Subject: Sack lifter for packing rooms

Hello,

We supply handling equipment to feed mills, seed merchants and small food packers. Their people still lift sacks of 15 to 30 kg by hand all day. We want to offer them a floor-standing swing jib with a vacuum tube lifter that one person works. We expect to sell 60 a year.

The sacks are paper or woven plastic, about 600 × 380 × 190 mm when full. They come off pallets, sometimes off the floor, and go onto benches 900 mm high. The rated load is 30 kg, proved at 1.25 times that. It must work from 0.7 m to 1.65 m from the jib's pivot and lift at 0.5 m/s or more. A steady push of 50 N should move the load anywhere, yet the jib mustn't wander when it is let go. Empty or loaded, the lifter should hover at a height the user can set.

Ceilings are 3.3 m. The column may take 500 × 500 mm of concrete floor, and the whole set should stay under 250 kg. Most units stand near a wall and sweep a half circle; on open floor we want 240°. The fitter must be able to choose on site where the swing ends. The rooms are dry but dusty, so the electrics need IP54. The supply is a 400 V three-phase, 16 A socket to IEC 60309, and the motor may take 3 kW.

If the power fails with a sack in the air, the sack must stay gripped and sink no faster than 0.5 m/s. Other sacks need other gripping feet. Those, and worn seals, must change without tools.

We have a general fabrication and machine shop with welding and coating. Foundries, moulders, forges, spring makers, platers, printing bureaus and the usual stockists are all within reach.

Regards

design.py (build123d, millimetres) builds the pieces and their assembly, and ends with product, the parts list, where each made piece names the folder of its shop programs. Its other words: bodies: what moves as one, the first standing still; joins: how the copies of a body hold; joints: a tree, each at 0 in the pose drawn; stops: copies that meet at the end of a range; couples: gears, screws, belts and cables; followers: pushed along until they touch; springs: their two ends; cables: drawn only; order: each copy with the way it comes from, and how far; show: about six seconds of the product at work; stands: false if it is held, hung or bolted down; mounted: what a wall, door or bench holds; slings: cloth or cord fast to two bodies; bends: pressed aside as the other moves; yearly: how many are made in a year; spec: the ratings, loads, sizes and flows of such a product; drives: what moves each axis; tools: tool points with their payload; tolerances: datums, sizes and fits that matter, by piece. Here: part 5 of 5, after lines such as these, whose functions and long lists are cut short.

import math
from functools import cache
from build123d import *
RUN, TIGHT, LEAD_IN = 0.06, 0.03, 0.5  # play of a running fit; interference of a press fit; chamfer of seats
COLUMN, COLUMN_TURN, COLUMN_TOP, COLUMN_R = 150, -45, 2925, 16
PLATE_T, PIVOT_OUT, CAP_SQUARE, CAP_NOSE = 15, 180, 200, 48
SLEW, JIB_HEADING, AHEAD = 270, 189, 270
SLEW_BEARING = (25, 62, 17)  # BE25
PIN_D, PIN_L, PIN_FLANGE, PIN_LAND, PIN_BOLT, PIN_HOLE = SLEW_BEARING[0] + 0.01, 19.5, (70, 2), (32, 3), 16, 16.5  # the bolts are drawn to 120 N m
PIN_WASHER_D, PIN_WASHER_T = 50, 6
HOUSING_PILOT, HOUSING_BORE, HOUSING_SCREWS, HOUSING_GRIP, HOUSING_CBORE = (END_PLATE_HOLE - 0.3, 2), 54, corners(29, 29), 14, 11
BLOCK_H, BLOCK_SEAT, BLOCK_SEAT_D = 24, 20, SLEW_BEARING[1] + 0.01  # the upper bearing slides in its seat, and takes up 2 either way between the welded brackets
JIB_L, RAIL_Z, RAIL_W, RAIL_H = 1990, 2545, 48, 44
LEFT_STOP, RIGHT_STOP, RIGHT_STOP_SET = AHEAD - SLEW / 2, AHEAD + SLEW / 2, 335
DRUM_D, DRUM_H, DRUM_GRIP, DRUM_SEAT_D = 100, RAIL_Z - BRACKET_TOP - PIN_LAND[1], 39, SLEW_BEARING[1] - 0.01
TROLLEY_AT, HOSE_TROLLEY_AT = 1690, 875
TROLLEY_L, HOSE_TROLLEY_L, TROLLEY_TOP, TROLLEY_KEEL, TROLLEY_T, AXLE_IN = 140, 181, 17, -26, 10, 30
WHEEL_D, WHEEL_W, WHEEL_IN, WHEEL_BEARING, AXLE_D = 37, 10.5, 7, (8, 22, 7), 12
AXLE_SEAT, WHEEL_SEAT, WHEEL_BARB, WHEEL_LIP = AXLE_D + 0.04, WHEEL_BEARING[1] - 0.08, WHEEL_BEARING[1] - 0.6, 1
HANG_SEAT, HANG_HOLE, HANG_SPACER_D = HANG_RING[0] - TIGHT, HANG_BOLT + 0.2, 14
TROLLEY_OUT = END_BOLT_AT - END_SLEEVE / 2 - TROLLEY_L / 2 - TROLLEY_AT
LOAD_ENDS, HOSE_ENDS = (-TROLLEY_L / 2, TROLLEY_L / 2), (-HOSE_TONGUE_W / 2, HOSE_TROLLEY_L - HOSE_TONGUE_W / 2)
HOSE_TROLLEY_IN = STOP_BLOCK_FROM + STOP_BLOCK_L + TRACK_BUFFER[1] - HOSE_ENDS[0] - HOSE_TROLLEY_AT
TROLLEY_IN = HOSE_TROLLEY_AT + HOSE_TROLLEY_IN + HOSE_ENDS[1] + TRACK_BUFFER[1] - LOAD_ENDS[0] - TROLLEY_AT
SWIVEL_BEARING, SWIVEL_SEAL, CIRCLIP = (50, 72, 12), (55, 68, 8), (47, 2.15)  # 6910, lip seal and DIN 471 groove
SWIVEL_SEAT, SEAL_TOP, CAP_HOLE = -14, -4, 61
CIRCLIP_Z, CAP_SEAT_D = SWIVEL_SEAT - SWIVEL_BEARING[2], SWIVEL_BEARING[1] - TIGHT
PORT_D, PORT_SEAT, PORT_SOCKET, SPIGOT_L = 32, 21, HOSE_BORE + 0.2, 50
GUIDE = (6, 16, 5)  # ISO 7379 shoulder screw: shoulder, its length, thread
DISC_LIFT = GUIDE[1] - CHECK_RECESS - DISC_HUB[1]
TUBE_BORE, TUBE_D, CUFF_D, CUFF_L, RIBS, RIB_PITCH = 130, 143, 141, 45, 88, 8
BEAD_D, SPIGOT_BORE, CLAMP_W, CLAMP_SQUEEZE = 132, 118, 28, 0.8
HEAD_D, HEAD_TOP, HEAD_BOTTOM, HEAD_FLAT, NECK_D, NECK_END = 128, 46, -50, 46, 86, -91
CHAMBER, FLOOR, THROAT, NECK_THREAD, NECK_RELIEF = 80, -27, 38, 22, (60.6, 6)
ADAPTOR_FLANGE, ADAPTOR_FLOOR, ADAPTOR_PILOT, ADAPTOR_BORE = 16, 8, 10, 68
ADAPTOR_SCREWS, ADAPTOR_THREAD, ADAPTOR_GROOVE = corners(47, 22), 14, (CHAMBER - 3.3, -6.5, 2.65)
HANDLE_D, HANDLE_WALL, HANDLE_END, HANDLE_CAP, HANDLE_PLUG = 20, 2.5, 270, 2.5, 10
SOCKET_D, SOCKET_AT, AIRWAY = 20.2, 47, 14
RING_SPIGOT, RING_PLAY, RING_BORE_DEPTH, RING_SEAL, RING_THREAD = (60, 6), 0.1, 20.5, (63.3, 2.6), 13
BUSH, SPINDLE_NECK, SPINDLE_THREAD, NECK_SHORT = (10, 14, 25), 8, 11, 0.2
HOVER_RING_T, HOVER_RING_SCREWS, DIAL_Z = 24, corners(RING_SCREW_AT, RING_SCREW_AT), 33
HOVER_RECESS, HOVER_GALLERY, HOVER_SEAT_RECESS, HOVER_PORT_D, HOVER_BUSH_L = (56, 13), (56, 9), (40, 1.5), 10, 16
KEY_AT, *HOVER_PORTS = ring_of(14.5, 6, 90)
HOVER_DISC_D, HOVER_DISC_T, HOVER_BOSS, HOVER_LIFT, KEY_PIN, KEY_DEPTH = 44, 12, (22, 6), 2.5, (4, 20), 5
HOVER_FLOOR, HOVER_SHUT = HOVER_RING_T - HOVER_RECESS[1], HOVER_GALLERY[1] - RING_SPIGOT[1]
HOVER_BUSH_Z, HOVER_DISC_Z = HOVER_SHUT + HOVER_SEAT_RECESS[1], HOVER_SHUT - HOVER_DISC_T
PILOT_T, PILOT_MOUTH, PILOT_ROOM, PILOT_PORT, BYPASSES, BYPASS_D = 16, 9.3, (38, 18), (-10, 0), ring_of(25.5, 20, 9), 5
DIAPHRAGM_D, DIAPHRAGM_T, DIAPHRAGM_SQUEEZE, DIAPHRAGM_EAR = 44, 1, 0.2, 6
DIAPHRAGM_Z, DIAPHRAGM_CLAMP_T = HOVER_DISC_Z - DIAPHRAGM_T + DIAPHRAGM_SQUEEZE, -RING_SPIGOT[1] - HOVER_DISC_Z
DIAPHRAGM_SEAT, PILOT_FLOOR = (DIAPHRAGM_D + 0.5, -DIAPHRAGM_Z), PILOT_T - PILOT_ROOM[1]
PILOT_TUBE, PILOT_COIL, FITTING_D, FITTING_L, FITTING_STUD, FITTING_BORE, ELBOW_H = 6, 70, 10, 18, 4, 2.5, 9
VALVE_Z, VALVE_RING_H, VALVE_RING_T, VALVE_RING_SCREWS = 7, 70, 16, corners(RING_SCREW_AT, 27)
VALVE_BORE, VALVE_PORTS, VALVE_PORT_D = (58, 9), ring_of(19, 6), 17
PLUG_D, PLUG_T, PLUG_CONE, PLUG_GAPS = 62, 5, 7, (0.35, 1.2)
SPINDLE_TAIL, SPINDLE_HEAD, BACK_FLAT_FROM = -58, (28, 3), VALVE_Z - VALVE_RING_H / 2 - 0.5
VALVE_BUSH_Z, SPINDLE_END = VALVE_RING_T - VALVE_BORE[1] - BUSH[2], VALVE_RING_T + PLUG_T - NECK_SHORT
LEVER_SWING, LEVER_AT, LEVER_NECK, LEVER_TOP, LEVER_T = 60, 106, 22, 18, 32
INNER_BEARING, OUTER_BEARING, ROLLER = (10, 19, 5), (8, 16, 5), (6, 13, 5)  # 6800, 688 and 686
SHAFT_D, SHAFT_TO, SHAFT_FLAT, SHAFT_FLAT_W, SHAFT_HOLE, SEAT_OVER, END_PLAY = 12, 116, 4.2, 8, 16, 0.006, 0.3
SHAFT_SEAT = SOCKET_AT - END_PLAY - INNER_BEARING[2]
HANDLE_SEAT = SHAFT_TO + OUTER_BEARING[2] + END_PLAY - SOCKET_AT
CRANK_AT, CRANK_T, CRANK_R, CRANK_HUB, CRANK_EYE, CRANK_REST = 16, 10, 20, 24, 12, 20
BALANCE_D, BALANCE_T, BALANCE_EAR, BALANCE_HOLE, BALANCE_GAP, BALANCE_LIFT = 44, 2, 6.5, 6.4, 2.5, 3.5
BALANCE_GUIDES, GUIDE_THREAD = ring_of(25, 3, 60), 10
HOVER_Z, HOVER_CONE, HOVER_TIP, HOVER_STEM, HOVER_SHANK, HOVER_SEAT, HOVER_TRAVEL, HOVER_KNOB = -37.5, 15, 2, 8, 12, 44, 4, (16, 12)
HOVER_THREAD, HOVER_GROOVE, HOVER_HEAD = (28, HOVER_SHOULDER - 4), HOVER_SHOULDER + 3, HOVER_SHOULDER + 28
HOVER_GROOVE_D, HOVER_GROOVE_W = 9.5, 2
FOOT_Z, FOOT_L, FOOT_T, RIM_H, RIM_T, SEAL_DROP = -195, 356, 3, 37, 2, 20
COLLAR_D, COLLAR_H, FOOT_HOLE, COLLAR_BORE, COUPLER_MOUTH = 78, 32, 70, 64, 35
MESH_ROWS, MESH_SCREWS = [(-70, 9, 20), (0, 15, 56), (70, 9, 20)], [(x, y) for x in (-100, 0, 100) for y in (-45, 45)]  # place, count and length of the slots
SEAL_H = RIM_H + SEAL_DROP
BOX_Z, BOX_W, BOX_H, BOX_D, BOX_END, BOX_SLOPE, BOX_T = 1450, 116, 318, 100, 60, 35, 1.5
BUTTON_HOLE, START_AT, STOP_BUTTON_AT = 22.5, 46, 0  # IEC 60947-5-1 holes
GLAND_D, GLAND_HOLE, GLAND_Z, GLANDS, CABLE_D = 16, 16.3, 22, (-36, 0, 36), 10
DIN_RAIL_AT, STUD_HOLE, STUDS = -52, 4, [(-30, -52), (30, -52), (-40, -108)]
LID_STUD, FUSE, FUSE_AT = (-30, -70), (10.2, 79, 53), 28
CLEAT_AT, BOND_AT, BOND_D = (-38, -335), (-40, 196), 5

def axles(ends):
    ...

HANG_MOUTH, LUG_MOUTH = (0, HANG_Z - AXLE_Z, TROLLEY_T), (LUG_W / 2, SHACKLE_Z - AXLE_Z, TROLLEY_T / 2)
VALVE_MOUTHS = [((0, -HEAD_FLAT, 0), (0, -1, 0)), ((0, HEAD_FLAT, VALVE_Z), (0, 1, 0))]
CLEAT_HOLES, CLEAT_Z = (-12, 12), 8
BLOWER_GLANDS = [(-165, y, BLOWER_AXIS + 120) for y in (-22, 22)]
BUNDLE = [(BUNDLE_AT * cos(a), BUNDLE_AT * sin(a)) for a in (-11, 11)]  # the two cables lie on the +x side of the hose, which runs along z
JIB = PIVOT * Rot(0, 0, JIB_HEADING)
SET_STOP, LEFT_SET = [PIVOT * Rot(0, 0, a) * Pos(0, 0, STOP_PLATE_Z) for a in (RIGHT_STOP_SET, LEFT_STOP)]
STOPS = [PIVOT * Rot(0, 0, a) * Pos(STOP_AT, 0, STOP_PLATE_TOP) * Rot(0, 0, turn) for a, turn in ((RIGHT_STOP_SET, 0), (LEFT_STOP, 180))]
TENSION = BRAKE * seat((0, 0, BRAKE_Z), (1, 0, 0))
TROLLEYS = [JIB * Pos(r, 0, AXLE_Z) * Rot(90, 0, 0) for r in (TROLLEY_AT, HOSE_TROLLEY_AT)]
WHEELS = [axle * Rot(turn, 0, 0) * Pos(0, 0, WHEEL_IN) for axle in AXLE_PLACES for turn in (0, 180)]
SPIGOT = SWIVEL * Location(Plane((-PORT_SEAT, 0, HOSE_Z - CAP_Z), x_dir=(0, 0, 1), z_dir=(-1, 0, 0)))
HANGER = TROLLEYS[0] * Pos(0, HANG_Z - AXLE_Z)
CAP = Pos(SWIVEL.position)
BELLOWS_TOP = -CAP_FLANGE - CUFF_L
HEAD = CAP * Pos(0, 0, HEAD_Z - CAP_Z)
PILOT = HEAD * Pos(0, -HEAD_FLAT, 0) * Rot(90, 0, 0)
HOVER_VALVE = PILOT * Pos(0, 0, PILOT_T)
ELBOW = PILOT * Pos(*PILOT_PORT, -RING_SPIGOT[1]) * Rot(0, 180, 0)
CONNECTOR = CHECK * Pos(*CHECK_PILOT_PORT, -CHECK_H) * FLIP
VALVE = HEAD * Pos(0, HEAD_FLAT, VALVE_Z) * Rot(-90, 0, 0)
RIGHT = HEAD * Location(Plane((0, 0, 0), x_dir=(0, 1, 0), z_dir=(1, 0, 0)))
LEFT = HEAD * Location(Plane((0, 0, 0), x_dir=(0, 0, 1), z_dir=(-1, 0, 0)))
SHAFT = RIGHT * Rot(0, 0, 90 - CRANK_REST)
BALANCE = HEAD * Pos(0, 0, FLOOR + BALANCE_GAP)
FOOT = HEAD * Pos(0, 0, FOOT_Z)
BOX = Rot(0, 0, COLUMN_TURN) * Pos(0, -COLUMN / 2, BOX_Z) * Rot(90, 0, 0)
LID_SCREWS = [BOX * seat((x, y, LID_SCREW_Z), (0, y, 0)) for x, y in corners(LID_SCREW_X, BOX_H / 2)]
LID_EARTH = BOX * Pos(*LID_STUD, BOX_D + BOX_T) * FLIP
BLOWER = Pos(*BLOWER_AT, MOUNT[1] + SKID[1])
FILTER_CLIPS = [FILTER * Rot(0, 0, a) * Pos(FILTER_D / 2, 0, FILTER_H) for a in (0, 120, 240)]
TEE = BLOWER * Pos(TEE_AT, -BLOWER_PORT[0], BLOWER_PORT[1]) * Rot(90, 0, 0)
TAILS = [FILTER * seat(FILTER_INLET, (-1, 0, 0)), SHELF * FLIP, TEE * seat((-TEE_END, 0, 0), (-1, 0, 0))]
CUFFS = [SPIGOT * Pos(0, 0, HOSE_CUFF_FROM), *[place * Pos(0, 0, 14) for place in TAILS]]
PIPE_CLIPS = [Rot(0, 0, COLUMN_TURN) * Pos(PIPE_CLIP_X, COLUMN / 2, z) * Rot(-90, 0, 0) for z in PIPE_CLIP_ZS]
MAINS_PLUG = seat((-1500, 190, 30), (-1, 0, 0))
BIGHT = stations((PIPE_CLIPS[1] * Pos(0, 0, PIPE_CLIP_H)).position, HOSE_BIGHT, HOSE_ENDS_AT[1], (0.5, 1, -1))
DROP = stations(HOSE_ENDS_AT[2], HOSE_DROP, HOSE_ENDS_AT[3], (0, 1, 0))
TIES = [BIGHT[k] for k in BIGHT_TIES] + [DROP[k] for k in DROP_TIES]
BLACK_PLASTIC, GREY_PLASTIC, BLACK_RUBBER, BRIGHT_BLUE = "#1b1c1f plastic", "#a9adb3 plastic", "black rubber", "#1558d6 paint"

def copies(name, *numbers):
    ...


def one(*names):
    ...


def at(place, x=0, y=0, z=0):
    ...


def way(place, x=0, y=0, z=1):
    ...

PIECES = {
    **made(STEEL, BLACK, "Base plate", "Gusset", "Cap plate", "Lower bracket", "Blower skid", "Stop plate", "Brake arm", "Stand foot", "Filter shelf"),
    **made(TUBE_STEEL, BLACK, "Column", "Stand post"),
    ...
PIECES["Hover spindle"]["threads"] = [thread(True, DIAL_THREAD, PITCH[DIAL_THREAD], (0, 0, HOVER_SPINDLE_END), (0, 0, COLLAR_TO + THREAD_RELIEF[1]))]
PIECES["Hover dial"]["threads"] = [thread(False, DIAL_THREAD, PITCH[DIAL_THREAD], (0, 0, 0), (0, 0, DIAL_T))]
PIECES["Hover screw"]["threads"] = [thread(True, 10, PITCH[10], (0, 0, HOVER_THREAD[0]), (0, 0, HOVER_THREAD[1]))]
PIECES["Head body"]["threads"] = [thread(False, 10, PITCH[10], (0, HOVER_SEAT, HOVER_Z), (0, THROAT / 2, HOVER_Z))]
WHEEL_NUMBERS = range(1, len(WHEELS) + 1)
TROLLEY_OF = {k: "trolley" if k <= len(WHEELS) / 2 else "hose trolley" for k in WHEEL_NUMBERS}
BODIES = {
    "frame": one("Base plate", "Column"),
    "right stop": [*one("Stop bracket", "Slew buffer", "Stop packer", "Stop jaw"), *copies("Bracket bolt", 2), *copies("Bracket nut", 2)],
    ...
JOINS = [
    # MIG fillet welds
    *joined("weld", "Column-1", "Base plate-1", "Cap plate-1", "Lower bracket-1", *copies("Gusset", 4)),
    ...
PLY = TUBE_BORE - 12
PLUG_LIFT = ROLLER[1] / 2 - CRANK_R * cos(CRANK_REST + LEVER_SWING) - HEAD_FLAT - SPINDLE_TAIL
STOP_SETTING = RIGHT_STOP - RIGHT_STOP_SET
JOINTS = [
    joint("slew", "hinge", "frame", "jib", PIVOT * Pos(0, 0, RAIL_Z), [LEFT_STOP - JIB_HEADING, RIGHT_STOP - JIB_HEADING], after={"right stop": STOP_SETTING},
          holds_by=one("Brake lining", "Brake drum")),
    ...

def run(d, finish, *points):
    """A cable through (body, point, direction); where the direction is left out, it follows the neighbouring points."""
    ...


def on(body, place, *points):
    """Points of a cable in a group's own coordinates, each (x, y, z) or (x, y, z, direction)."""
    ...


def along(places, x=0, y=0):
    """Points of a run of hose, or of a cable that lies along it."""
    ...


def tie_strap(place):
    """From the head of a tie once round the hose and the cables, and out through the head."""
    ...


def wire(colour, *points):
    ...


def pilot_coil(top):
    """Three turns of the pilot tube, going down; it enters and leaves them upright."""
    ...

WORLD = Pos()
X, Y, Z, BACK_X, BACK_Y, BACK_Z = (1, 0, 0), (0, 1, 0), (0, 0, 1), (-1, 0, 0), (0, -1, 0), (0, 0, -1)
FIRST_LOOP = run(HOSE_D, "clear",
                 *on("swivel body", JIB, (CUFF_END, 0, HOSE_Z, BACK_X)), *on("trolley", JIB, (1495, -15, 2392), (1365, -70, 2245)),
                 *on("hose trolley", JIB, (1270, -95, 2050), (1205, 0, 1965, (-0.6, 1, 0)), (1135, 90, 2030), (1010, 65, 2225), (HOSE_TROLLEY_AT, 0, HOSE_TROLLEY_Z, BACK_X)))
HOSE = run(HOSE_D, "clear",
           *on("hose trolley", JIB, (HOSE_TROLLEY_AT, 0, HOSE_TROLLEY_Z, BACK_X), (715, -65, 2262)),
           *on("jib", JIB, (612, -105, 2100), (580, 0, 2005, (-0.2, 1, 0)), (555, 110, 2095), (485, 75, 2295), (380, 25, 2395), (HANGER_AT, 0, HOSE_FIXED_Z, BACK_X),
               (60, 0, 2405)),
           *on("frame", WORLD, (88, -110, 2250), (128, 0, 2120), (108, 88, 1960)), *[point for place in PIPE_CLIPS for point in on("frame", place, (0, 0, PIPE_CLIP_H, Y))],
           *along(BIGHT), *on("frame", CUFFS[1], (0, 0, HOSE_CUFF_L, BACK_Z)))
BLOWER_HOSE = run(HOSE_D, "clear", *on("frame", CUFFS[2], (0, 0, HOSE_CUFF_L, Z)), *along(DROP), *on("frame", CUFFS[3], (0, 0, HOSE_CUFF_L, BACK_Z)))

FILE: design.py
# Supply: 400 V, three phases and earth, fused at 16 A behind the socket; from the plug through 4G1.5 cable to the isolator.
# Power, 6.5 A: isolator, contactor, overload relay, 4G1.5 cable, blower motor.
# Coil, 400 V, 20 mA: L1, 2 A fuse, stop button (NC), start button (NO) with the contactor's own contact across it, coil,
# the motor's thermal switch through a two-core cable, the overload relay's contact, 2 A fuse, L2. Stopping drops the contactor and the blower.
# Earth: a stud in the tray takes the mains, the motor, the lid's stud and the column; the ring lugs are left out
# There is no wire to the head: the lift is worked by air.
SHEATH, GLAND_END = -BOX_H / 2 + 12, -BOX_H / 2 - 30
POLES, UPPER_TERMINALS, TERMINAL_Z = (-17.2, -8.6, 0, 8.6, 17.2), DIN_RAIL_AT + 29, 36
RELAY_END, RELAY_Z, ISOLATOR_BACK = DIN_RAIL_AT - 63, 24, BOX_W / 2 - 30
PHASES = ("#6b4423", "#1b1c1f", "#8a8d91")
BLOCK_BACK, LOWER_TERMINALS, LOWER_Z = BOX_D - 36, DIN_RAIL_AT - 29, 44
FUSE_TOP, FUSE_BOTTOM, FUSE_Z, CONTROL = DIN_RAIL_AT + FUSE[1] / 2, DIN_RAIL_AT - FUSE[1] / 2, 30, "#c0281e"
EARTH_X, EARTH_Y = STUDS[2]
CABLES = [
    FIRST_LOOP,
    HOSE,
    BLOWER_HOSE,
    *[tie_strap(place) for place in TIES],
    run(PLY, BLACK_RUBBER, *on("tube top", CAP, (0, 0, BELLOWS_TOP - PLY / 2)), *on("head", HEAD, (0, 0, HEAD_TOP + ADAPTOR_FLANGE + CUFF_L))),
    # pilot tube: polyurethane, 6 x 4, in a coil that extends to 2.2 m inside the lift tube; it is drawn with fewer turns
    run(PILOT_TUBE, "#1558d6 plastic", *on("tube top", CONNECTOR, (0, 0, FITTING_L, Z)), *on("tube top", CAP, *pilot_coil(BELLOWS_TOP - 80)),
        *on("head", HEAD, *pilot_coil(HEAD_TOP + 330), (PILOT_PORT[0], -20, HEAD_TOP)), *on("head", ELBOW, (0, FITTING_L, ELBOW_H, BACK_Y))),
    # mains
    run(CABLE_D, BLACK_RUBBER, *on("frame", BOX, (GLANDS[0], SHEATH, GLAND_Z, BACK_Y), (GLANDS[0], GLAND_END, GLAND_Z, BACK_Y), (-22, -280, 28), (2, -420, 14), (-15, -580, 14),
                                   (-70, -790, 18), (-98, -930, 2)),
        *on("frame", WORLD, (-128, 85, 455), (-75, 160, 350), (-45, 215, 130), (-70, 262, 30), (-200, 275, 8), (-700, 255, 8), (-1350, 200, 22)),
        *on("frame", MAINS_PLUG, (0, 0, 0, Z))),
    # motor and its thermal switch
    *[run(CABLE_D, BLACK_RUBBER, *on("frame", BOX, (x, SHEATH, GLAND_Z, BACK_Y), (x, GLAND_END, GLAND_Z, BACK_Y), (CLEAT_AT[0] + hole, CLEAT_AT[1] + 12, CLEAT_Z, BACK_Y),
                                     (CLEAT_AT[0] + hole, CLEAT_AT[1] - 12, CLEAT_Z, BACK_Y), (-74 + 10 * k, -385 - 18 * k, 5),
                                     (-88, -398 - 16 * k, -45), (-85, -385 - 14 * k, -135)),
          *on("frame", WORLD, (60, 195, 1085 - 14 * k)), *along(BIGHT[2:], *BUNDLE[k]), *on("frame", WORLD, (740, -70 - 12 * k, 1470), (835 + 12 * k, -72, 1330)),
          *along(DROP[:3], *BUNDLE[1 - k]), *on("frame", WORLD, (990, -60 + 12 * k, 400)),
          *on("frame", BLOWER, (-520, 70 + 14 * k, 290), (-195, *BLOWER_GLANDS[k][1:], X), (*BLOWER_GLANDS[k], X)))
      for k, (x, hole) in enumerate(zip(GLANDS[1:], CLEAT_HOLES))],
    # earth: column, mains and motor, lid
    run(BOND_D, BLACK_RUBBER, *on("frame", BOX, (EARTH_X, EARTH_Y + 2, 7.5, (-0.3, 1, 0.1)), (-50, -60, 12), (-47, 60, 12), (-18, 112, 14), (0, -SHEATH, GLAND_Z, Y),
                                  (0, -GLAND_END, GLAND_Z, Y), (-20, BOND_AT[1] + 14, 18), (*BOND_AT, 3.3, (-0.6, -1, -0.6)))),
    *[wire("yellow green", (x, SHEATH, GLAND_Z - 3, Y), (EARTH_X + shift, EARTH_Y - 2, 7.5, (-shift / 4, 1, -0.5))) for x, shift in ((GLANDS[0], 0), (GLANDS[1], 2))],
    wire("yellow green", (EARTH_X, EARTH_Y, 12, Z), (-50, -104, 45), (-48, -20, 62), (-44, -30, 86), (LID_STUD[0] - 2, LID_STUD[1], BOX_D - 5, (0.5, -1, 0))),
    # power: isolator, contactor's three middle poles, overload relay
    *[wire(colour, (GLANDS[0] + 3 * k - 3, SHEATH, GLAND_Z, Y), (-47 + 3 * k, -90, 28), (-47 + 3 * k, 70, 30), (-15, 130 - 4 * k, 26 + 6 * k), (ISOLATOR_BACK, 128, 24 + 8 * k, X))
      for k, colour in enumerate(PHASES)],
    *[wire(colour, (ISOLATOR_BACK, 96, 24 + 8 * k, BACK_X), (POLES[k + 1], 55, 28 + 4 * k), (POLES[k + 1], UPPER_TERMINALS, TERMINAL_Z, BACK_Y)) for k, colour in enumerate(PHASES)],
    *[wire(colour, (POLES[k + 1], RELAY_END, RELAY_Z, BACK_Y), (3 * k - 3, SHEATH, GLAND_Z, BACK_Y)) for k, colour in enumerate(PHASES)],
    # coil circuit, in the order above; the holding contact is the contactor's left pole, and the coil its right
    wire(CONTROL, (POLES[1], UPPER_TERMINALS, TERMINAL_Z - 8, Y), (0, -4, 22), (20, 2, 24), (FUSE_AT, FUSE_TOP, FUSE_Z, BACK_Y)),
    wire(CONTROL, (FUSE_AT, FUSE_BOTTOM, FUSE_Z, BACK_Y), (38, -104, 33), (46, -85, 42), (42, -10, 50), (14, -4, 50), (5, STOP_BUTTON_AT - 8, BLOCK_BACK, Z)),
    wire(CONTROL, (-5, STOP_BUTTON_AT + 10, BLOCK_BACK, BACK_Z), (-5, START_AT / 2, BLOCK_BACK - 12, Y), (-5, START_AT - 10, BLOCK_BACK, Z)),
    wire(CONTROL, (5, START_AT - 10, BLOCK_BACK, BACK_Z), (-12, 10, 44), (POLES[0], UPPER_TERMINALS, TERMINAL_Z, BACK_Y)),
    wire(CONTROL, (5, START_AT + 10, BLOCK_BACK, BACK_Z), (15, 25, 38), (POLES[4], UPPER_TERMINALS, TERMINAL_Z, BACK_Y)),
    wire(CONTROL, (POLES[4], UPPER_TERMINALS, LOWER_Z, Y), (18, -12, 54), (17, -26, 65), (0, -55, 66), (-17, -84, 64), (-18, -95, 53), (POLES[0], LOWER_TERMINALS, LOWER_Z, Y)),
    wire(CONTROL, (POLES[4], LOWER_TERMINALS, LOWER_Z, BACK_Y), (21, -108, 44), (34, -130, 30), (GLANDS[2] + 2, SHEATH, GLAND_Z, BACK_Y)),
    wire(CONTROL, (GLANDS[2] - 2, SHEATH, GLAND_Z, Y), (POLES[4], RELAY_END, RELAY_Z, Y)),
    wire(CONTROL, (POLES[0], RELAY_END, RELAY_Z, BACK_Y), (-25, -127, 30), (-30, -114, 36), (-FUSE_AT, FUSE_BOTTOM, FUSE_Z, Y)),
    wire(CONTROL, (-FUSE_AT, FUSE_TOP, FUSE_Z, Y), (-20, 4, 26), (-5, 0, 27), (POLES[2], UPPER_TERMINALS, TERMINAL_Z - 8, BACK_Y)),
]


def put(what, towards, travel, **more):
    return {"put": [what] if isinstance(what, str) else what, "from": list(towards), "travel": travel, **more}


def group(name, first, *steps):
    return {"group": name, "steps": [{"put": [first] if isinstance(first, str) else first}, *steps]}


def trolley_steps(body):
    wheels = [k for k in WHEEL_NUMBERS if TROLLEY_OF[k] == body]
    steps = [put(copies(name, *[k // 2 for k in wheels[1::2]]), way(TROLLEYS[0]), 40) for name in ("Axle", "Guide pad")]
    for k in wheels:
        steps += [put(f"@wheel {k}", way(WHEELS[k - 1]), 20), put(f"Wheel clip-{k}", way(WHEELS[k - 1]), 10)]
    return steps


UP, DOWN, OUT, FRONT, OFF_COLUMN = Z, BACK_Z, way(JIB, *X), way(HOVER_VALVE), way(BOX)
ORDER = [
    {"put": ["Base plate-1"]},
    put("Column-1", UP, 50),
    put(copies("Gusset", 4), UP, 50),
    put("Lower bracket-1", BACK_Y, 150),
    put("Cap plate-1", UP, 50),
    put(copies("Anchor stud", 4), UP, 30),
    put(copies("Anchor washer", 4), UP, 40),
    put(copies("Anchor nut", 4), UP, 40),

    group("band", "Brake band-1", put("Brake lining-1", UP, 30), put("Band saddle-1", UP, 30), put("Saddle nut-1", UP, 30), put("Tension rod-1", way(TENSION), 80),
          put("Band nut-1", way(TENSION), 80)),
    group("lower pivot", "Brake drum-1", put(one("Slew bearing inner ring", "Slew bearing outer ring"), DOWN, 30), put("Pivot pin-1", DOWN, 30)),
    group("upper pivot", "Pivot pin-2", put(["Slew bearing inner ring-2", "Slew bearing outer ring-2"], DOWN, 30)),
    group("jib", "Upright-1", put("End plate-1", DOWN, 30), put("End plate-2", UP, 30), put("Rail-1", OUT, 30), put("Post-1", UP, 30), put("Diagonal-1", UP, 30),
          put("Top chord-1", UP, 60), put("@lower pivot", DOWN, 30), put(copies("Drum screw", 4), DOWN, 40), put("Upper bearing block-1", UP, 30),
          put(copies("Block screw", 4), UP, 40), put("@upper pivot", UP, 30), put("Stop plate-1", DOWN, 60), put("@band", DOWN, 40)),
    put("@jib", BACK_Y, 250),
    put("Pin washer-1", DOWN, 20), put("Pin bolt with thread lock-1", DOWN, 50), put("Pin washer-2", UP, 20), put("Pin bolt with thread lock-2", UP, 50),
    put(copies("Stack spacer", 1, 4), X, 90), put(copies("Stack spacer", 2, 3), BACK_X, 90),
    put(copies("Bracket bolt", 5, 6), UP, 60),
    put("Brake arm-1", way(TENSION), 60),
    put(copies("Stack bolt", 2), UP, 80),
    put(copies("Bracket nut", 5, 6), DOWN, 40),
    *[put(name, way(TENSION), 50) for name in one("Brake rubber", "Tension washer", "Tension nut")],
    *[step for k, place in enumerate(STOPS, 1) for step in (
        group(f"stop {k}", f"Stop bracket-{k}", put(f"Slew buffer-{k}", way(place, *BACK_Y), 20)), put(f"@stop {k}", UP, 30))],
    put("Stop packer-2", way(LEFT_SET, *X), 100), put("Left stop jaw-1", way(LEFT_SET, *X), 120),
    {"put": copies("Bracket bolt", 1, 2), "path": [[0, 0, 60], [200 * v for v in way(SET_STOP, *BACK_Y)]]}, put(copies("Bracket bolt", 3, 4), UP, 60),
    put("Stop packer-1", DOWN, 50), put("Stop jaw-1", DOWN, 50),
    put(copies("Bracket nut", 4), DOWN, 40),
    put("Stop block-1", OUT, JIB_L),
    put("Strap hanger-1", DOWN, 30),
    put(copies("Hanger washer", 2), DOWN, 30), put(copies("Hanger bolt with thread lock", 2), DOWN, 30),
    {"put": ["Root strap-1"], "in_place": "threaded"},
    *[group(f"wheel {k}", f"Wheel-{k}", put([f"Wheel bearing inner ring-{k}", f"Wheel bearing outer ring-{k}"], way(WHEELS[k - 1], *BACK_Z), 15)) for k in WHEEL_NUMBERS],
    group("hose trolley", "Hose trolley plate-1", *trolley_steps("hose trolley"), put("Track buffer-1", way(JIB, *BACK_X), 20), put("Track buffer-2", OUT, 20),
          put("Shackle-1", DOWN, 30), put("Shackle bolt-1", OUT, 50), put("Shackle nut-1", way(JIB, *BACK_X), 20), {"put": ["Trolley strap-1"], "in_place": "threaded"}),
    put("@hose trolley", OUT, 1250),
    group("load trolley", "Load trolley plate-1", put(one("Hanger ring", "Hanger ball"), way(HANGER), 20), put("Hanger clip-1", way(HANGER), 20), *trolley_steps("trolley")),
    put("@load trolley", OUT, 400),
    group("end stop", "End spacer-1", put("End buffer-1", way(JIB, *Y), 50)),
    put("@end stop", OUT, 80), put("End bolt-1", way(JIB, *Y), 70), put("End nut-1", way(JIB, *BACK_Y), 20), put("Tip cap-1", OUT, 30),
    group("swivel body", "Swivel body-1", put("Hose spigot-1", way(SPIGOT), 30)),
    group("non-return valve", "Non-return seat-1", put("Non-return disc-1", UP, 40), put("Guide screw with thread lock-1", UP, 50), put("Pilot connector-1", DOWN, 20)),
    group("swivel", "Tube cap-1", put("Swivel seal-1", DOWN, 60), put(one("Swivel bearing inner ring", "Swivel bearing outer ring"), DOWN, 60), put("@swivel body", UP, 50),
          put("Swivel circlip-1", DOWN, 50), put("@non-return valve", DOWN, 50), put(copies("Seat screw", 4), DOWN, 50)),
    put("@swivel", DOWN, 60),
    put(copies("Hanger spacer", 2), OUT, 40), put("Swivel bolt-1", way(JIB, *Y), 70), put("Swivel nut-1", way(JIB, *BACK_Y), 30),
    group("lift tube", one("Upper cuff", "Lift tube", "Lower cuff"), put("Tube clamp-1", UP, 50), put("Tube clamp-2", DOWN, 50)),
    put("@lift tube", DOWN, 70),
    group("balancing plate", "Balancing plate-1", put("Plate screw with thread lock-1", UP, 20), put("Dome nut-1", DOWN, 20)),
    group("hover screw", "Hover screw-1", put("Hover O-ring-1", BACK_Y, 70)),
    group("valve", "Valve ring-1", put("Spindle bush-1", FRONT, 30), put("Valve ring O-ring-1", FRONT, 20), put("Valve spring-1", FRONT, 30), put("Valve spindle-1", FRONT, 90),
          *[put(name, Y, 30) for name in one("Valve plug", "Spindle washer", "Spindle screw with thread lock")]),
    group("pilot body", "Pilot body-1", put("Valve ring O-ring-3", Y, 20), put("Pilot elbow-1", Y, 20)),
    group("hover valve", "Hover ring-1", put("Hover bush-1", Y, 30), put("Key pin-1", Y, 30), put("Valve ring O-ring-2", Y, 20), put("Hover spindle-1", FRONT, 50),
          *[put(name, Y, 30) for name in ("Hover disc-1", "Diaphragm clamp-1", "Diaphragm-1", "Spindle washer-2", "Spindle screw with thread lock-2")],
          *[put(name, FRONT, 50) for name in ("Hover spring-1", "Hover dial-1", "Spindle washer-3", "Spindle screw with thread lock-3")]),
    group("crank", "Crank-1", put("Roller spacer-1", BACK_X, 20), put(one("Roller inner ring", "Roller outer ring"), BACK_X, 20), put("Roller screw with thread lock-1", BACK_X, 30)),
    group("control shaft", "Control shaft-1", put(one("Head bearing inner ring", "Head bearing outer ring"), BACK_X, 40), put(one("Handle bearing inner ring", "Handle bearing outer ring"), X, 20)),
    group("lever", "Lever-1", put("Paddle pin-1", FRONT, 30), put("Paddle-1", FRONT, 20), put("Paddle knob-1", FRONT, 30)),
    group("adaptor", "Tube adaptor-1", put("Adaptor O-ring-1", DOWN, 20)),
    group("coupler", "Coupler-1", put("Coupler gasket-1", DOWN, 60)),
    group("head", "Head body-1", put("@hover screw", Y, 90), put("@balancing plate", UP, 100), put(copies("Balance spring", 3), UP, 90),
          put(copies("Guide screw with thread lock", 2, 3, 4), UP, 90), put("@crank", UP, 70), put("@control shaft", X, 90), put("Crank screw with thread lock-1", way(SHAFT, *X), 60),
          put("Right handle-1", X, 90), put("Left handle-1", BACK_X, 30), put(copies("Handle screw with thread lock", 2), Y, 50), put("@lever", X, 200), put("Lever pin-1", Y, 30),
          put("Trim block-1", BACK_X, 200), put("Set screw-1", DOWN, 20), put("Trim valve-1", UP, 20), put("Handle cap-1", BACK_X, 20), put("Handle cap-2", X, 20),
          put("@valve", Y, 80), put(copies("Valve ring screw", 4), Y, 50), put("@pilot body", FRONT, 40), put("@hover valve", FRONT, 60), put(copies("Hover ring screw", 4), FRONT, 70),
          put("@adaptor", UP, 30), put(copies("Bonded washer", 4), UP, 70), put(copies("Adaptor screw", 4), UP, 80), put("@coupler", DOWN, 40)),
    put("@head", DOWN, 70),
    group("foot", "Foot top-1", put("Foot neck-1", UP, 20), put(copies("Mesh boss", len(MESH_SCREWS)), DOWN, 20), put("Seal ring-1", DOWN, 50), put("Foot rim-1", DOWN, 50),
          put("Sack mesh-1", DOWN, 60), put(copies("Mesh screw with thread lock", len(MESH_SCREWS)), DOWN, 50), put("Foot seal-1", DOWN, 70)),
    put("@foot", DOWN, 60),
    put("Cam arm-1", X, 40), put("Cam arm-2", BACK_X, 40), put(copies("Cam arm pin", 2), BACK_Y, 40),
    group("starter", "Starter tray-1", put("Starter top-1", UP, 20), put("Starter bottom-1", DOWN, 20),
          *[put(f"Clinch nut-{k}", way(place, *BACK_Z), 15) for k, place in enumerate(LID_SCREWS, 1)],
          put([*copies("Rail stud", 2), "Earth stud-1"], way(BOX, *BACK_Z), 15), put("DIN rail-1", OFF_COLUMN, 110), put([*copies("Rail nut", 2), "Earth nut-1"], OFF_COLUMN, 110)),
    put("@starter", OFF_COLUMN, 30),
    put(copies("Starter screw", 4), OFF_COLUMN, 110),
    put(copies("Cable gland", 3), DOWN, 20), put("Cable gland-4", UP, 20),
    *[{"put": nuts, "path": [[0, 0, clear], [100 * v for v in OFF_COLUMN]]} for nuts, clear in ((copies("Gland nut", 3), 12), (["Gland nut-4"], -12))],
    put("Isolator-1", way(BOX, *X), 40),
    group("switchgear", "Contactor-1", put("Overload relay-1", DOWN, 20)),
    put("@switchgear", OFF_COLUMN, 110), put(copies("Control fuse", 2), OFF_COLUMN, 110),
    group("lid", "Starter lid-1", put(copies("Lid cheek", 2), way(LID_EARTH), 70), put("Earth stud-2", OFF_COLUMN, 20), put("Earth nut-2", way(LID_EARTH), 20),
          put("Lid gasket-1", way(LID_EARTH), 70),
          put("Start button-1", OFF_COLUMN, 20), put("Stop legend disc-1", OFF_COLUMN, 20), put("Stop button-1", OFF_COLUMN, 20),
          put(one("Start contact", "Stop contact"), way(BOX, *BACK_Z), 20)),
    put("@lid", OFF_COLUMN, 80),
    put(copies("Lid screw", 1, 2), UP, 20), put(copies("Lid screw", 3, 4), DOWN, 20),
    put("Cable cleat-1", OFF_COLUMN, 20), put(one("Cleat screw", "Earth screw"), OFF_COLUMN, 40),
    group("blower set", one("Blower housing", "Blower rotor"), *[put(name, way(BLOWER, *BACK_X), 40) for name in one("Tee", "Silencer")], put("Relief valve-1", way(TEE), 40),
          put("Hose tail-3", way(TAILS[2]), 40)),
    put(copies("Blower skid", 2), UP, 20), put(copies("Skid anchor", 4), UP, 20), put(copies("Skid nut", 4), UP, 20), put(copies("Blower mount", 4), UP, 20),
    put("@blower set", UP, 50),
    put(copies("Blower bolt with thread lock", 4), UP, 25),
    group("filter stand", "Stand foot-1", put("Stand post-1", UP, 30), put("Filter shelf-1", UP, 30)),
    put("@filter stand", UP, 30), put(copies("Skid anchor", 5, 6, 7, 8), UP, 20), put(copies("Skid nut", 5, 6, 7, 8), UP, 30),
    put("Filter can-1", UP, 40), put("Hose tail-2", way(TAILS[1]), 40), put("Hose tail-1", way(TAILS[0]), 40), put("Filter element-1", UP, 180), put("Filter lid-1", UP, 20),
    *[put(f"Filter clip-{k}", way(place, *X), 20) for k, place in enumerate(FILTER_CLIPS, 1)],
    *[put(f"{name}-{k}", way(place), 80) for k, place in enumerate(CUFFS, 1) for name in ("Hose cuff", "Hose clip")],
    put(copies("Pipe clip", 2), way(PIPE_CLIPS[0]), 20), {"put": copies("Hose tie", len(TIES)), "in_place": "tied"},
    put("Mains plug-1", UP, 50),
    put("Sack-1", DOWN, 30),
]

# The relief valve's 440 mbar less 40 for filter, hose and non-return valve leave 400 in the tube. With the 12 kg of head, foot and half the tube,
# the rated load needs 310 mbar and the proof load 366
VACUUM, PAYLOAD, HUNG, BLOWER_RPM, BLOWER_WATTS = 0.04, 30, 12, 2900, 3000  # MPa, kg, kg
LIFT_FORCE = round(VACUUM * math.pi * TUBE_BORE**2 / 4)
PROOF_LOAD, HAND = round(1.25 * PAYLOAD * 9.81), 200  # N
PLUG_FORCE = round((PAYLOAD + HUNG) * 9.81 * (VALVE_BORE[0] / TUBE_BORE) ** 2)
BLOWER_TORQUE = round(BLOWER_WATTS / (BLOWER_RPM * math.pi / 30), 1)
SEAL_Z = -FOOT_T - SEAL_H


def held(*features):
    """Sizes that are held closer than usual: a point on a round face with its band, or on a plane face with its play either way."""
    return {"general": "ISO 2768-mK", "features": [{"at": list(point), "size" if isinstance(band, str) else "place": band} for point, band in features]}


def on_round(d, z, band):
    return (d / 2, 0, z), band


def axle_holes(ends):
    return [((x + AXLE_D / 2, y, TROLLEY_T / 2), "H7") for x, y in axles(ends)]


SPIGOT_FIT = on_round(RING_SPIGOT[0] - RING_PLAY, -RING_SPIGOT[1] / 2, "h9")
TOLERANCES = {
    "Pivot pin": held(on_round(PIN_D, PIN_L / 2, "h6")),
    "Brake drum": held(on_round(DRUM_SEAT_D, SLEW_BEARING[2] / 2 - DRUM_H, "JS7"), on_round(HOUSING_PILOT[0], 0.7, "h9")),
    "Upper bearing block": held(on_round(BLOCK_SEAT_D, BLOCK_H - BLOCK_SEAT / 2, "H7"), on_round(HOUSING_PILOT[0], -0.7, "h10")),
    "Axle": held(on_round(AXLE_SEAT, 0, "h6"), *[on_round(WHEEL_BEARING[0], side * (WHEEL_IN + 3), "h6") for side in (1, -1)]),
    "Load trolley plate": held(*axle_holes(LOAD_ENDS), ((HANG_SEAT / 2, HANG_MOUTH[1], TROLLEY_T / 2), "H7")),
    "Hose trolley plate": held(*axle_holes(HOSE_ENDS)),
    "Swivel body": held(on_round(SWIVEL_BEARING[0], CIRCLIP_Z + 6, "js6"), on_round(SWIVEL_SEAL[0], SEAL_TOP, "h11")),
    "Tube cap": held(on_round(CAP_SEAT_D, CIRCLIP_Z + 6, "JS7"), on_round(SWIVEL_SEAL[1], SEAL_TOP - 4, "H8")),
    "Non-return seat": held(on_round(CAP_SEAT_D - RUN, 0.6, "h8")),
    "Tube adaptor": held(on_round(CHAMBER - RUN, -2, "h8"), on_round(ADAPTOR_GROOVE[0], ADAPTOR_GROOVE[1] + 1, "h9")),
    "Head body": held(on_round(CHAMBER, HEAD_TOP - 5, "H8"), *[((RING_SPIGOT[0] / 2, y - 5 * outward[1], z), "H9") for (x, y, z), outward in VALVE_MOUTHS],
                      ((SOCKET_AT - 2.5, 0, INNER_BEARING[1] / 2), "H7"), ((HOVER_SHANK / 2, HOVER_SEAT + 5, HOVER_Z), "H8")),
    "Valve ring": held(SPIGOT_FIT, on_round(BUSH[1] - TIGHT, 0, "H7"), on_round(VALVE_BORE[0], VALVE_RING_T - 4, "H9")),
    "Hover ring": held(SPIGOT_FIT, on_round(BUSH[1] - TIGHT, HOVER_FLOOR - 3, "H7"), on_round(HOVER_GALLERY[0] + 1.4, -RING_SPIGOT[1], 0.05)),
    "Pilot body": held(SPIGOT_FIT, on_round(RING_SPIGOT[0], PILOT_T - 5, "H9"), on_round(DIAPHRAGM_D - 3, PILOT_T + DIAPHRAGM_Z, 0.05)),
    "Valve spindle": held(on_round(BUSH[0] - RUN, 0, "h8"), on_round(SPINDLE_NECK - RUN, VALVE_RING_T, "h8")),
    "Hover spindle": held(on_round(BUSH[0] - RUN, HOVER_FLOOR, "h8"), on_round(SPINDLE_NECK - RUN, HOVER_DISC_Z + 4, "h8"), on_round(BUSH[0] - 1.3, HOVER_SHUT, 0.05)),
    "Valve plug": held(on_round(SPINDLE_NECK, 0, "H9")),
    "Hover disc": held(on_round(SPINDLE_NECK, HOVER_DISC_T / 2, "H9"), on_round(HOVER_BOSS[0] - 6, 0, 0.05)),
    "Control shaft": held(on_round(INNER_BEARING[0] - RUN, SHAFT_SEAT - 8, "h8"), on_round(INNER_BEARING[0] + SEAT_OVER, SHAFT_SEAT + 2, "h6"),
                          on_round(OUTER_BEARING[0] + SEAT_OVER, SHAFT_TO + 2, "h6")),
    "Crank": held(((0, INNER_BEARING[0] / 2, CRANK_T / 2), "H7")),
    "Right handle": held(((-OUTER_BEARING[1] / 2, 0, HANDLE_SEAT - 3), "H7")),
    "Hover screw": held(on_round(HOVER_SHANK - RUN, HOVER_GROOVE + 5, "h8"), on_round(HOVER_GROOVE_D, HOVER_GROOVE + 1, "h9")),
}

product = {
    "name": "Swing jib vacuum tube lifter",
    "yearly": 60,
    "pieces": PIECES,
    "bodies": BODIES,
    "joins": JOINS,
    "joints": JOINTS,
    "stops": [
        *[{"joint": "slew", "at": a - JIB_HEADING, "between": ["Rail-1", f"Slew buffer-{k}"]} for k, a in enumerate((RIGHT_STOP, LEFT_STOP), 1)],
        *[{"joint": "right stop", "at": angle, "between": one("Bracket bolt", "Stop plate")} for angle in (0, STOP_SETTING)],
        *[{"joint": "left stop", "at": angle, "between": ["Bracket bolt-4", "Stop plate-1"]} for angle in (0, STOP_SETTING)],
        {"joint": "trolley", "at": TROLLEY_OUT, "between": one("Load trolley plate", "End buffer")},
        {"joint": "trolley", "at": TROLLEY_IN, "between": ["Load trolley plate-1", "Track buffer-2"]},
        *[{"joint": "lever", "at": angle, "between": one("Lever pin", "Right handle")} for angle in (0, LEVER_SWING)],
        {"joint": "hover valve", "at": 0, "between": one("Hover disc", "Hover ring")},
        {"joint": "hover valve", "at": HOVER_LIFT, "between": one("Hover spindle", "Hover bush")},
    ],
    "couples": [
        {"follows": "hose trolley", "drive": "trolley", "ratio": HOSE_TROLLEY_IN / TROLLEY_IN, "cable": True},
        *[{"follows": f"wheel {k}", "drive": TROLLEY_OF[k], "between": [f"Wheel-{k}", "Rail-1"], "friction": True} for k in WHEEL_NUMBERS],
    ],
    "followers": [
        {"joint": "plug", "between": one("Valve spindle", "Roller outer ring"), "toward": -1},
        {"joint": "balancing plate", "between": one("Dome nut", "Hover screw"), "toward": -1},
    ],
    "bends": [["Diaphragm-1", other] for other in ("Hover disc-1", "Hover spindle-1", "Spindle washer-2")],
    "slings": [["Lift tube-1", "tube top", "head"]],
    "springs": [
        {"copy": "Valve spring-1", "from": ["plug", at(VALVE, z=SPINDLE_TAIL + SPINDLE_HEAD[1])], "to": ["head", at(VALVE, z=VALVE_BUSH_Z)]},
        {"copy": "Hover spring-1", "from": ["head", at(HOVER_VALVE, z=HOVER_FLOOR)], "to": ["dial", at(HOVER_VALVE, z=DIAL_Z)]},
        *[{"copy": f"Balance spring-{k}", "from": ["balancing plate", at(BALANCE, x, y, BALANCE_T)], "to": ["head", at(HEAD, x, y, FLOOR + GUIDE[1])]}
          for k, (x, y) in enumerate(BALANCE_GUIDES, 1)],
    ],
    "drives": [
        {"joint": "lift", "by": one("Upper cuff", "Lower cuff"), "rated": LIFT_FORCE, "peak": LIFT_FORCE, "speed": 800},
        {"joint": "blower", "by": one("Blower housing", "Blower rotor"), "rated": BLOWER_TORQUE, "peak": 2.5 * BLOWER_TORQUE, "speed": 6 * BLOWER_RPM},
    ],
    "tools": [{"on": "Foot seal-1", "at": at(FOOT, z=SEAL_Z), "payload_kg": PAYLOAD}],
    "cables": CABLES,
    "order": ORDER,
    "tolerances": TOLERANCES,
    "show": [
        {"move": {"non-return disc": DISC_LIFT, "hover valve": 1, "blower": 180}, "seconds": 0.2},
        {"move": {"slew": 60, "trolley": -420, "swivel": -60, "blower": 1440}, "seconds": 2},
        {"move": {"lever": 30, "hover valve": 0}, "seconds": 0.3},
        {"move": {"lift": 1000, "blower": 2520}, "seconds": 1.5},
        {"move": {"lever": LEVER_SWING}, "seconds": 0.2},
        {"move": {"lever": 0}, "seconds": 0.3},
        {"move": {"lift": 0, "blower": 3600}, "seconds": 1.5},
        {"move": {"slew": 0, "trolley": 0, "swivel": 0, "hover valve": 1, "blower": 5040}, "seconds": 2},
    ],
    "stands": False,
    "mounted": ["Base plate-1", *copies("Anchor stud", 4), *copies("Blower skid", 2), "Stand foot-1", *copies("Skid anchor", 8)],
    "spec": {
        "grams": 225000,
        "volts": 400,
        "ip": 54,
        "watts": BLOWER_WATTS,
        "size": [None, None, COLUMN_TOP + PLATE_T + PIN_WASHER_T + 10],
        "loads": [{"on": "Foot top-1", "newtons": PROOF_LOAD, "way": BACK_Z, "at": at(FOOT, z=-FOOT_T)},
                  *[{"on": f"{side} handle-1", "newtons": HAND, "way": BACK_Z, "at": at(place, z=HANDLE_END - 40)} for side, place in (("Left", LEFT), ("Right", RIGHT))],
                  {"joint": "slew", "newton_metres": round(HAND * (TROLLEY_AT + TROLLEY_OUT) / 1000)}],
        "work": [{"drive": "lever", "by": "finger", "out": "plug", "travel": round(PLUG_LIFT, 1), "newtons": PLUG_FORCE}],
        "flows": [
            # from the foot up to the lift tube
            {"of": "air", "bar": -10 * VACUUM, "in": at(FOOT, z=COLLAR_H), "out": at(HEAD, z=HEAD_TOP + ADAPTOR_FLANGE + CUFF_L / 2), "open": {"balancing plate": BALANCE_LIFT}},
            # from the lift tube through the non-return valve and the swivel to the hose
            {"of": "air", "bar": -10 * VACUUM, "in": at(CAP, x=SPIGOT_BORE / 2 - 4, z=BELLOWS_TOP + 5), "out": at(SPIGOT, z=SPIGOT_L - 5), "open": {"non-return disc": DISC_LIFT}},
            # the two inlets, from the room into the head
            {"of": "air", "bar": -10 * VACUUM, "in": at(VALVE, x=PLUG_D / 2 + 3, z=VALVE_RING_T + 3), "out": at(HEAD, z=HEAD_TOP), "open": {"lever": LEVER_SWING}},
            {"of": "air", "bar": -10 * VACUUM, "in": at(HOVER_VALVE, *HOVER_PORTS[0], HOVER_FLOOR + 3), "out": at(HEAD, z=HEAD_TOP), "open": {"hover valve": HOVER_LIFT}},
            # the two ends of the pilot line: from behind the diaphragm to the elbow, and from the connector to the hose
            {"of": "air", "bar": -10 * VACUUM, "in": at(PILOT, x=PILOT_ROOM[0] / 3, z=PILOT_FLOOR + 3), "out": at(ELBOW, y=FITTING_L - 3, z=ELBOW_H)},
            {"of": "air", "bar": -10 * VACUUM, "in": at(CONNECTOR, z=FITTING_L - 3), "out": at(SPIGOT, z=SPIGOT_L - 5)},
        ],
    },
}
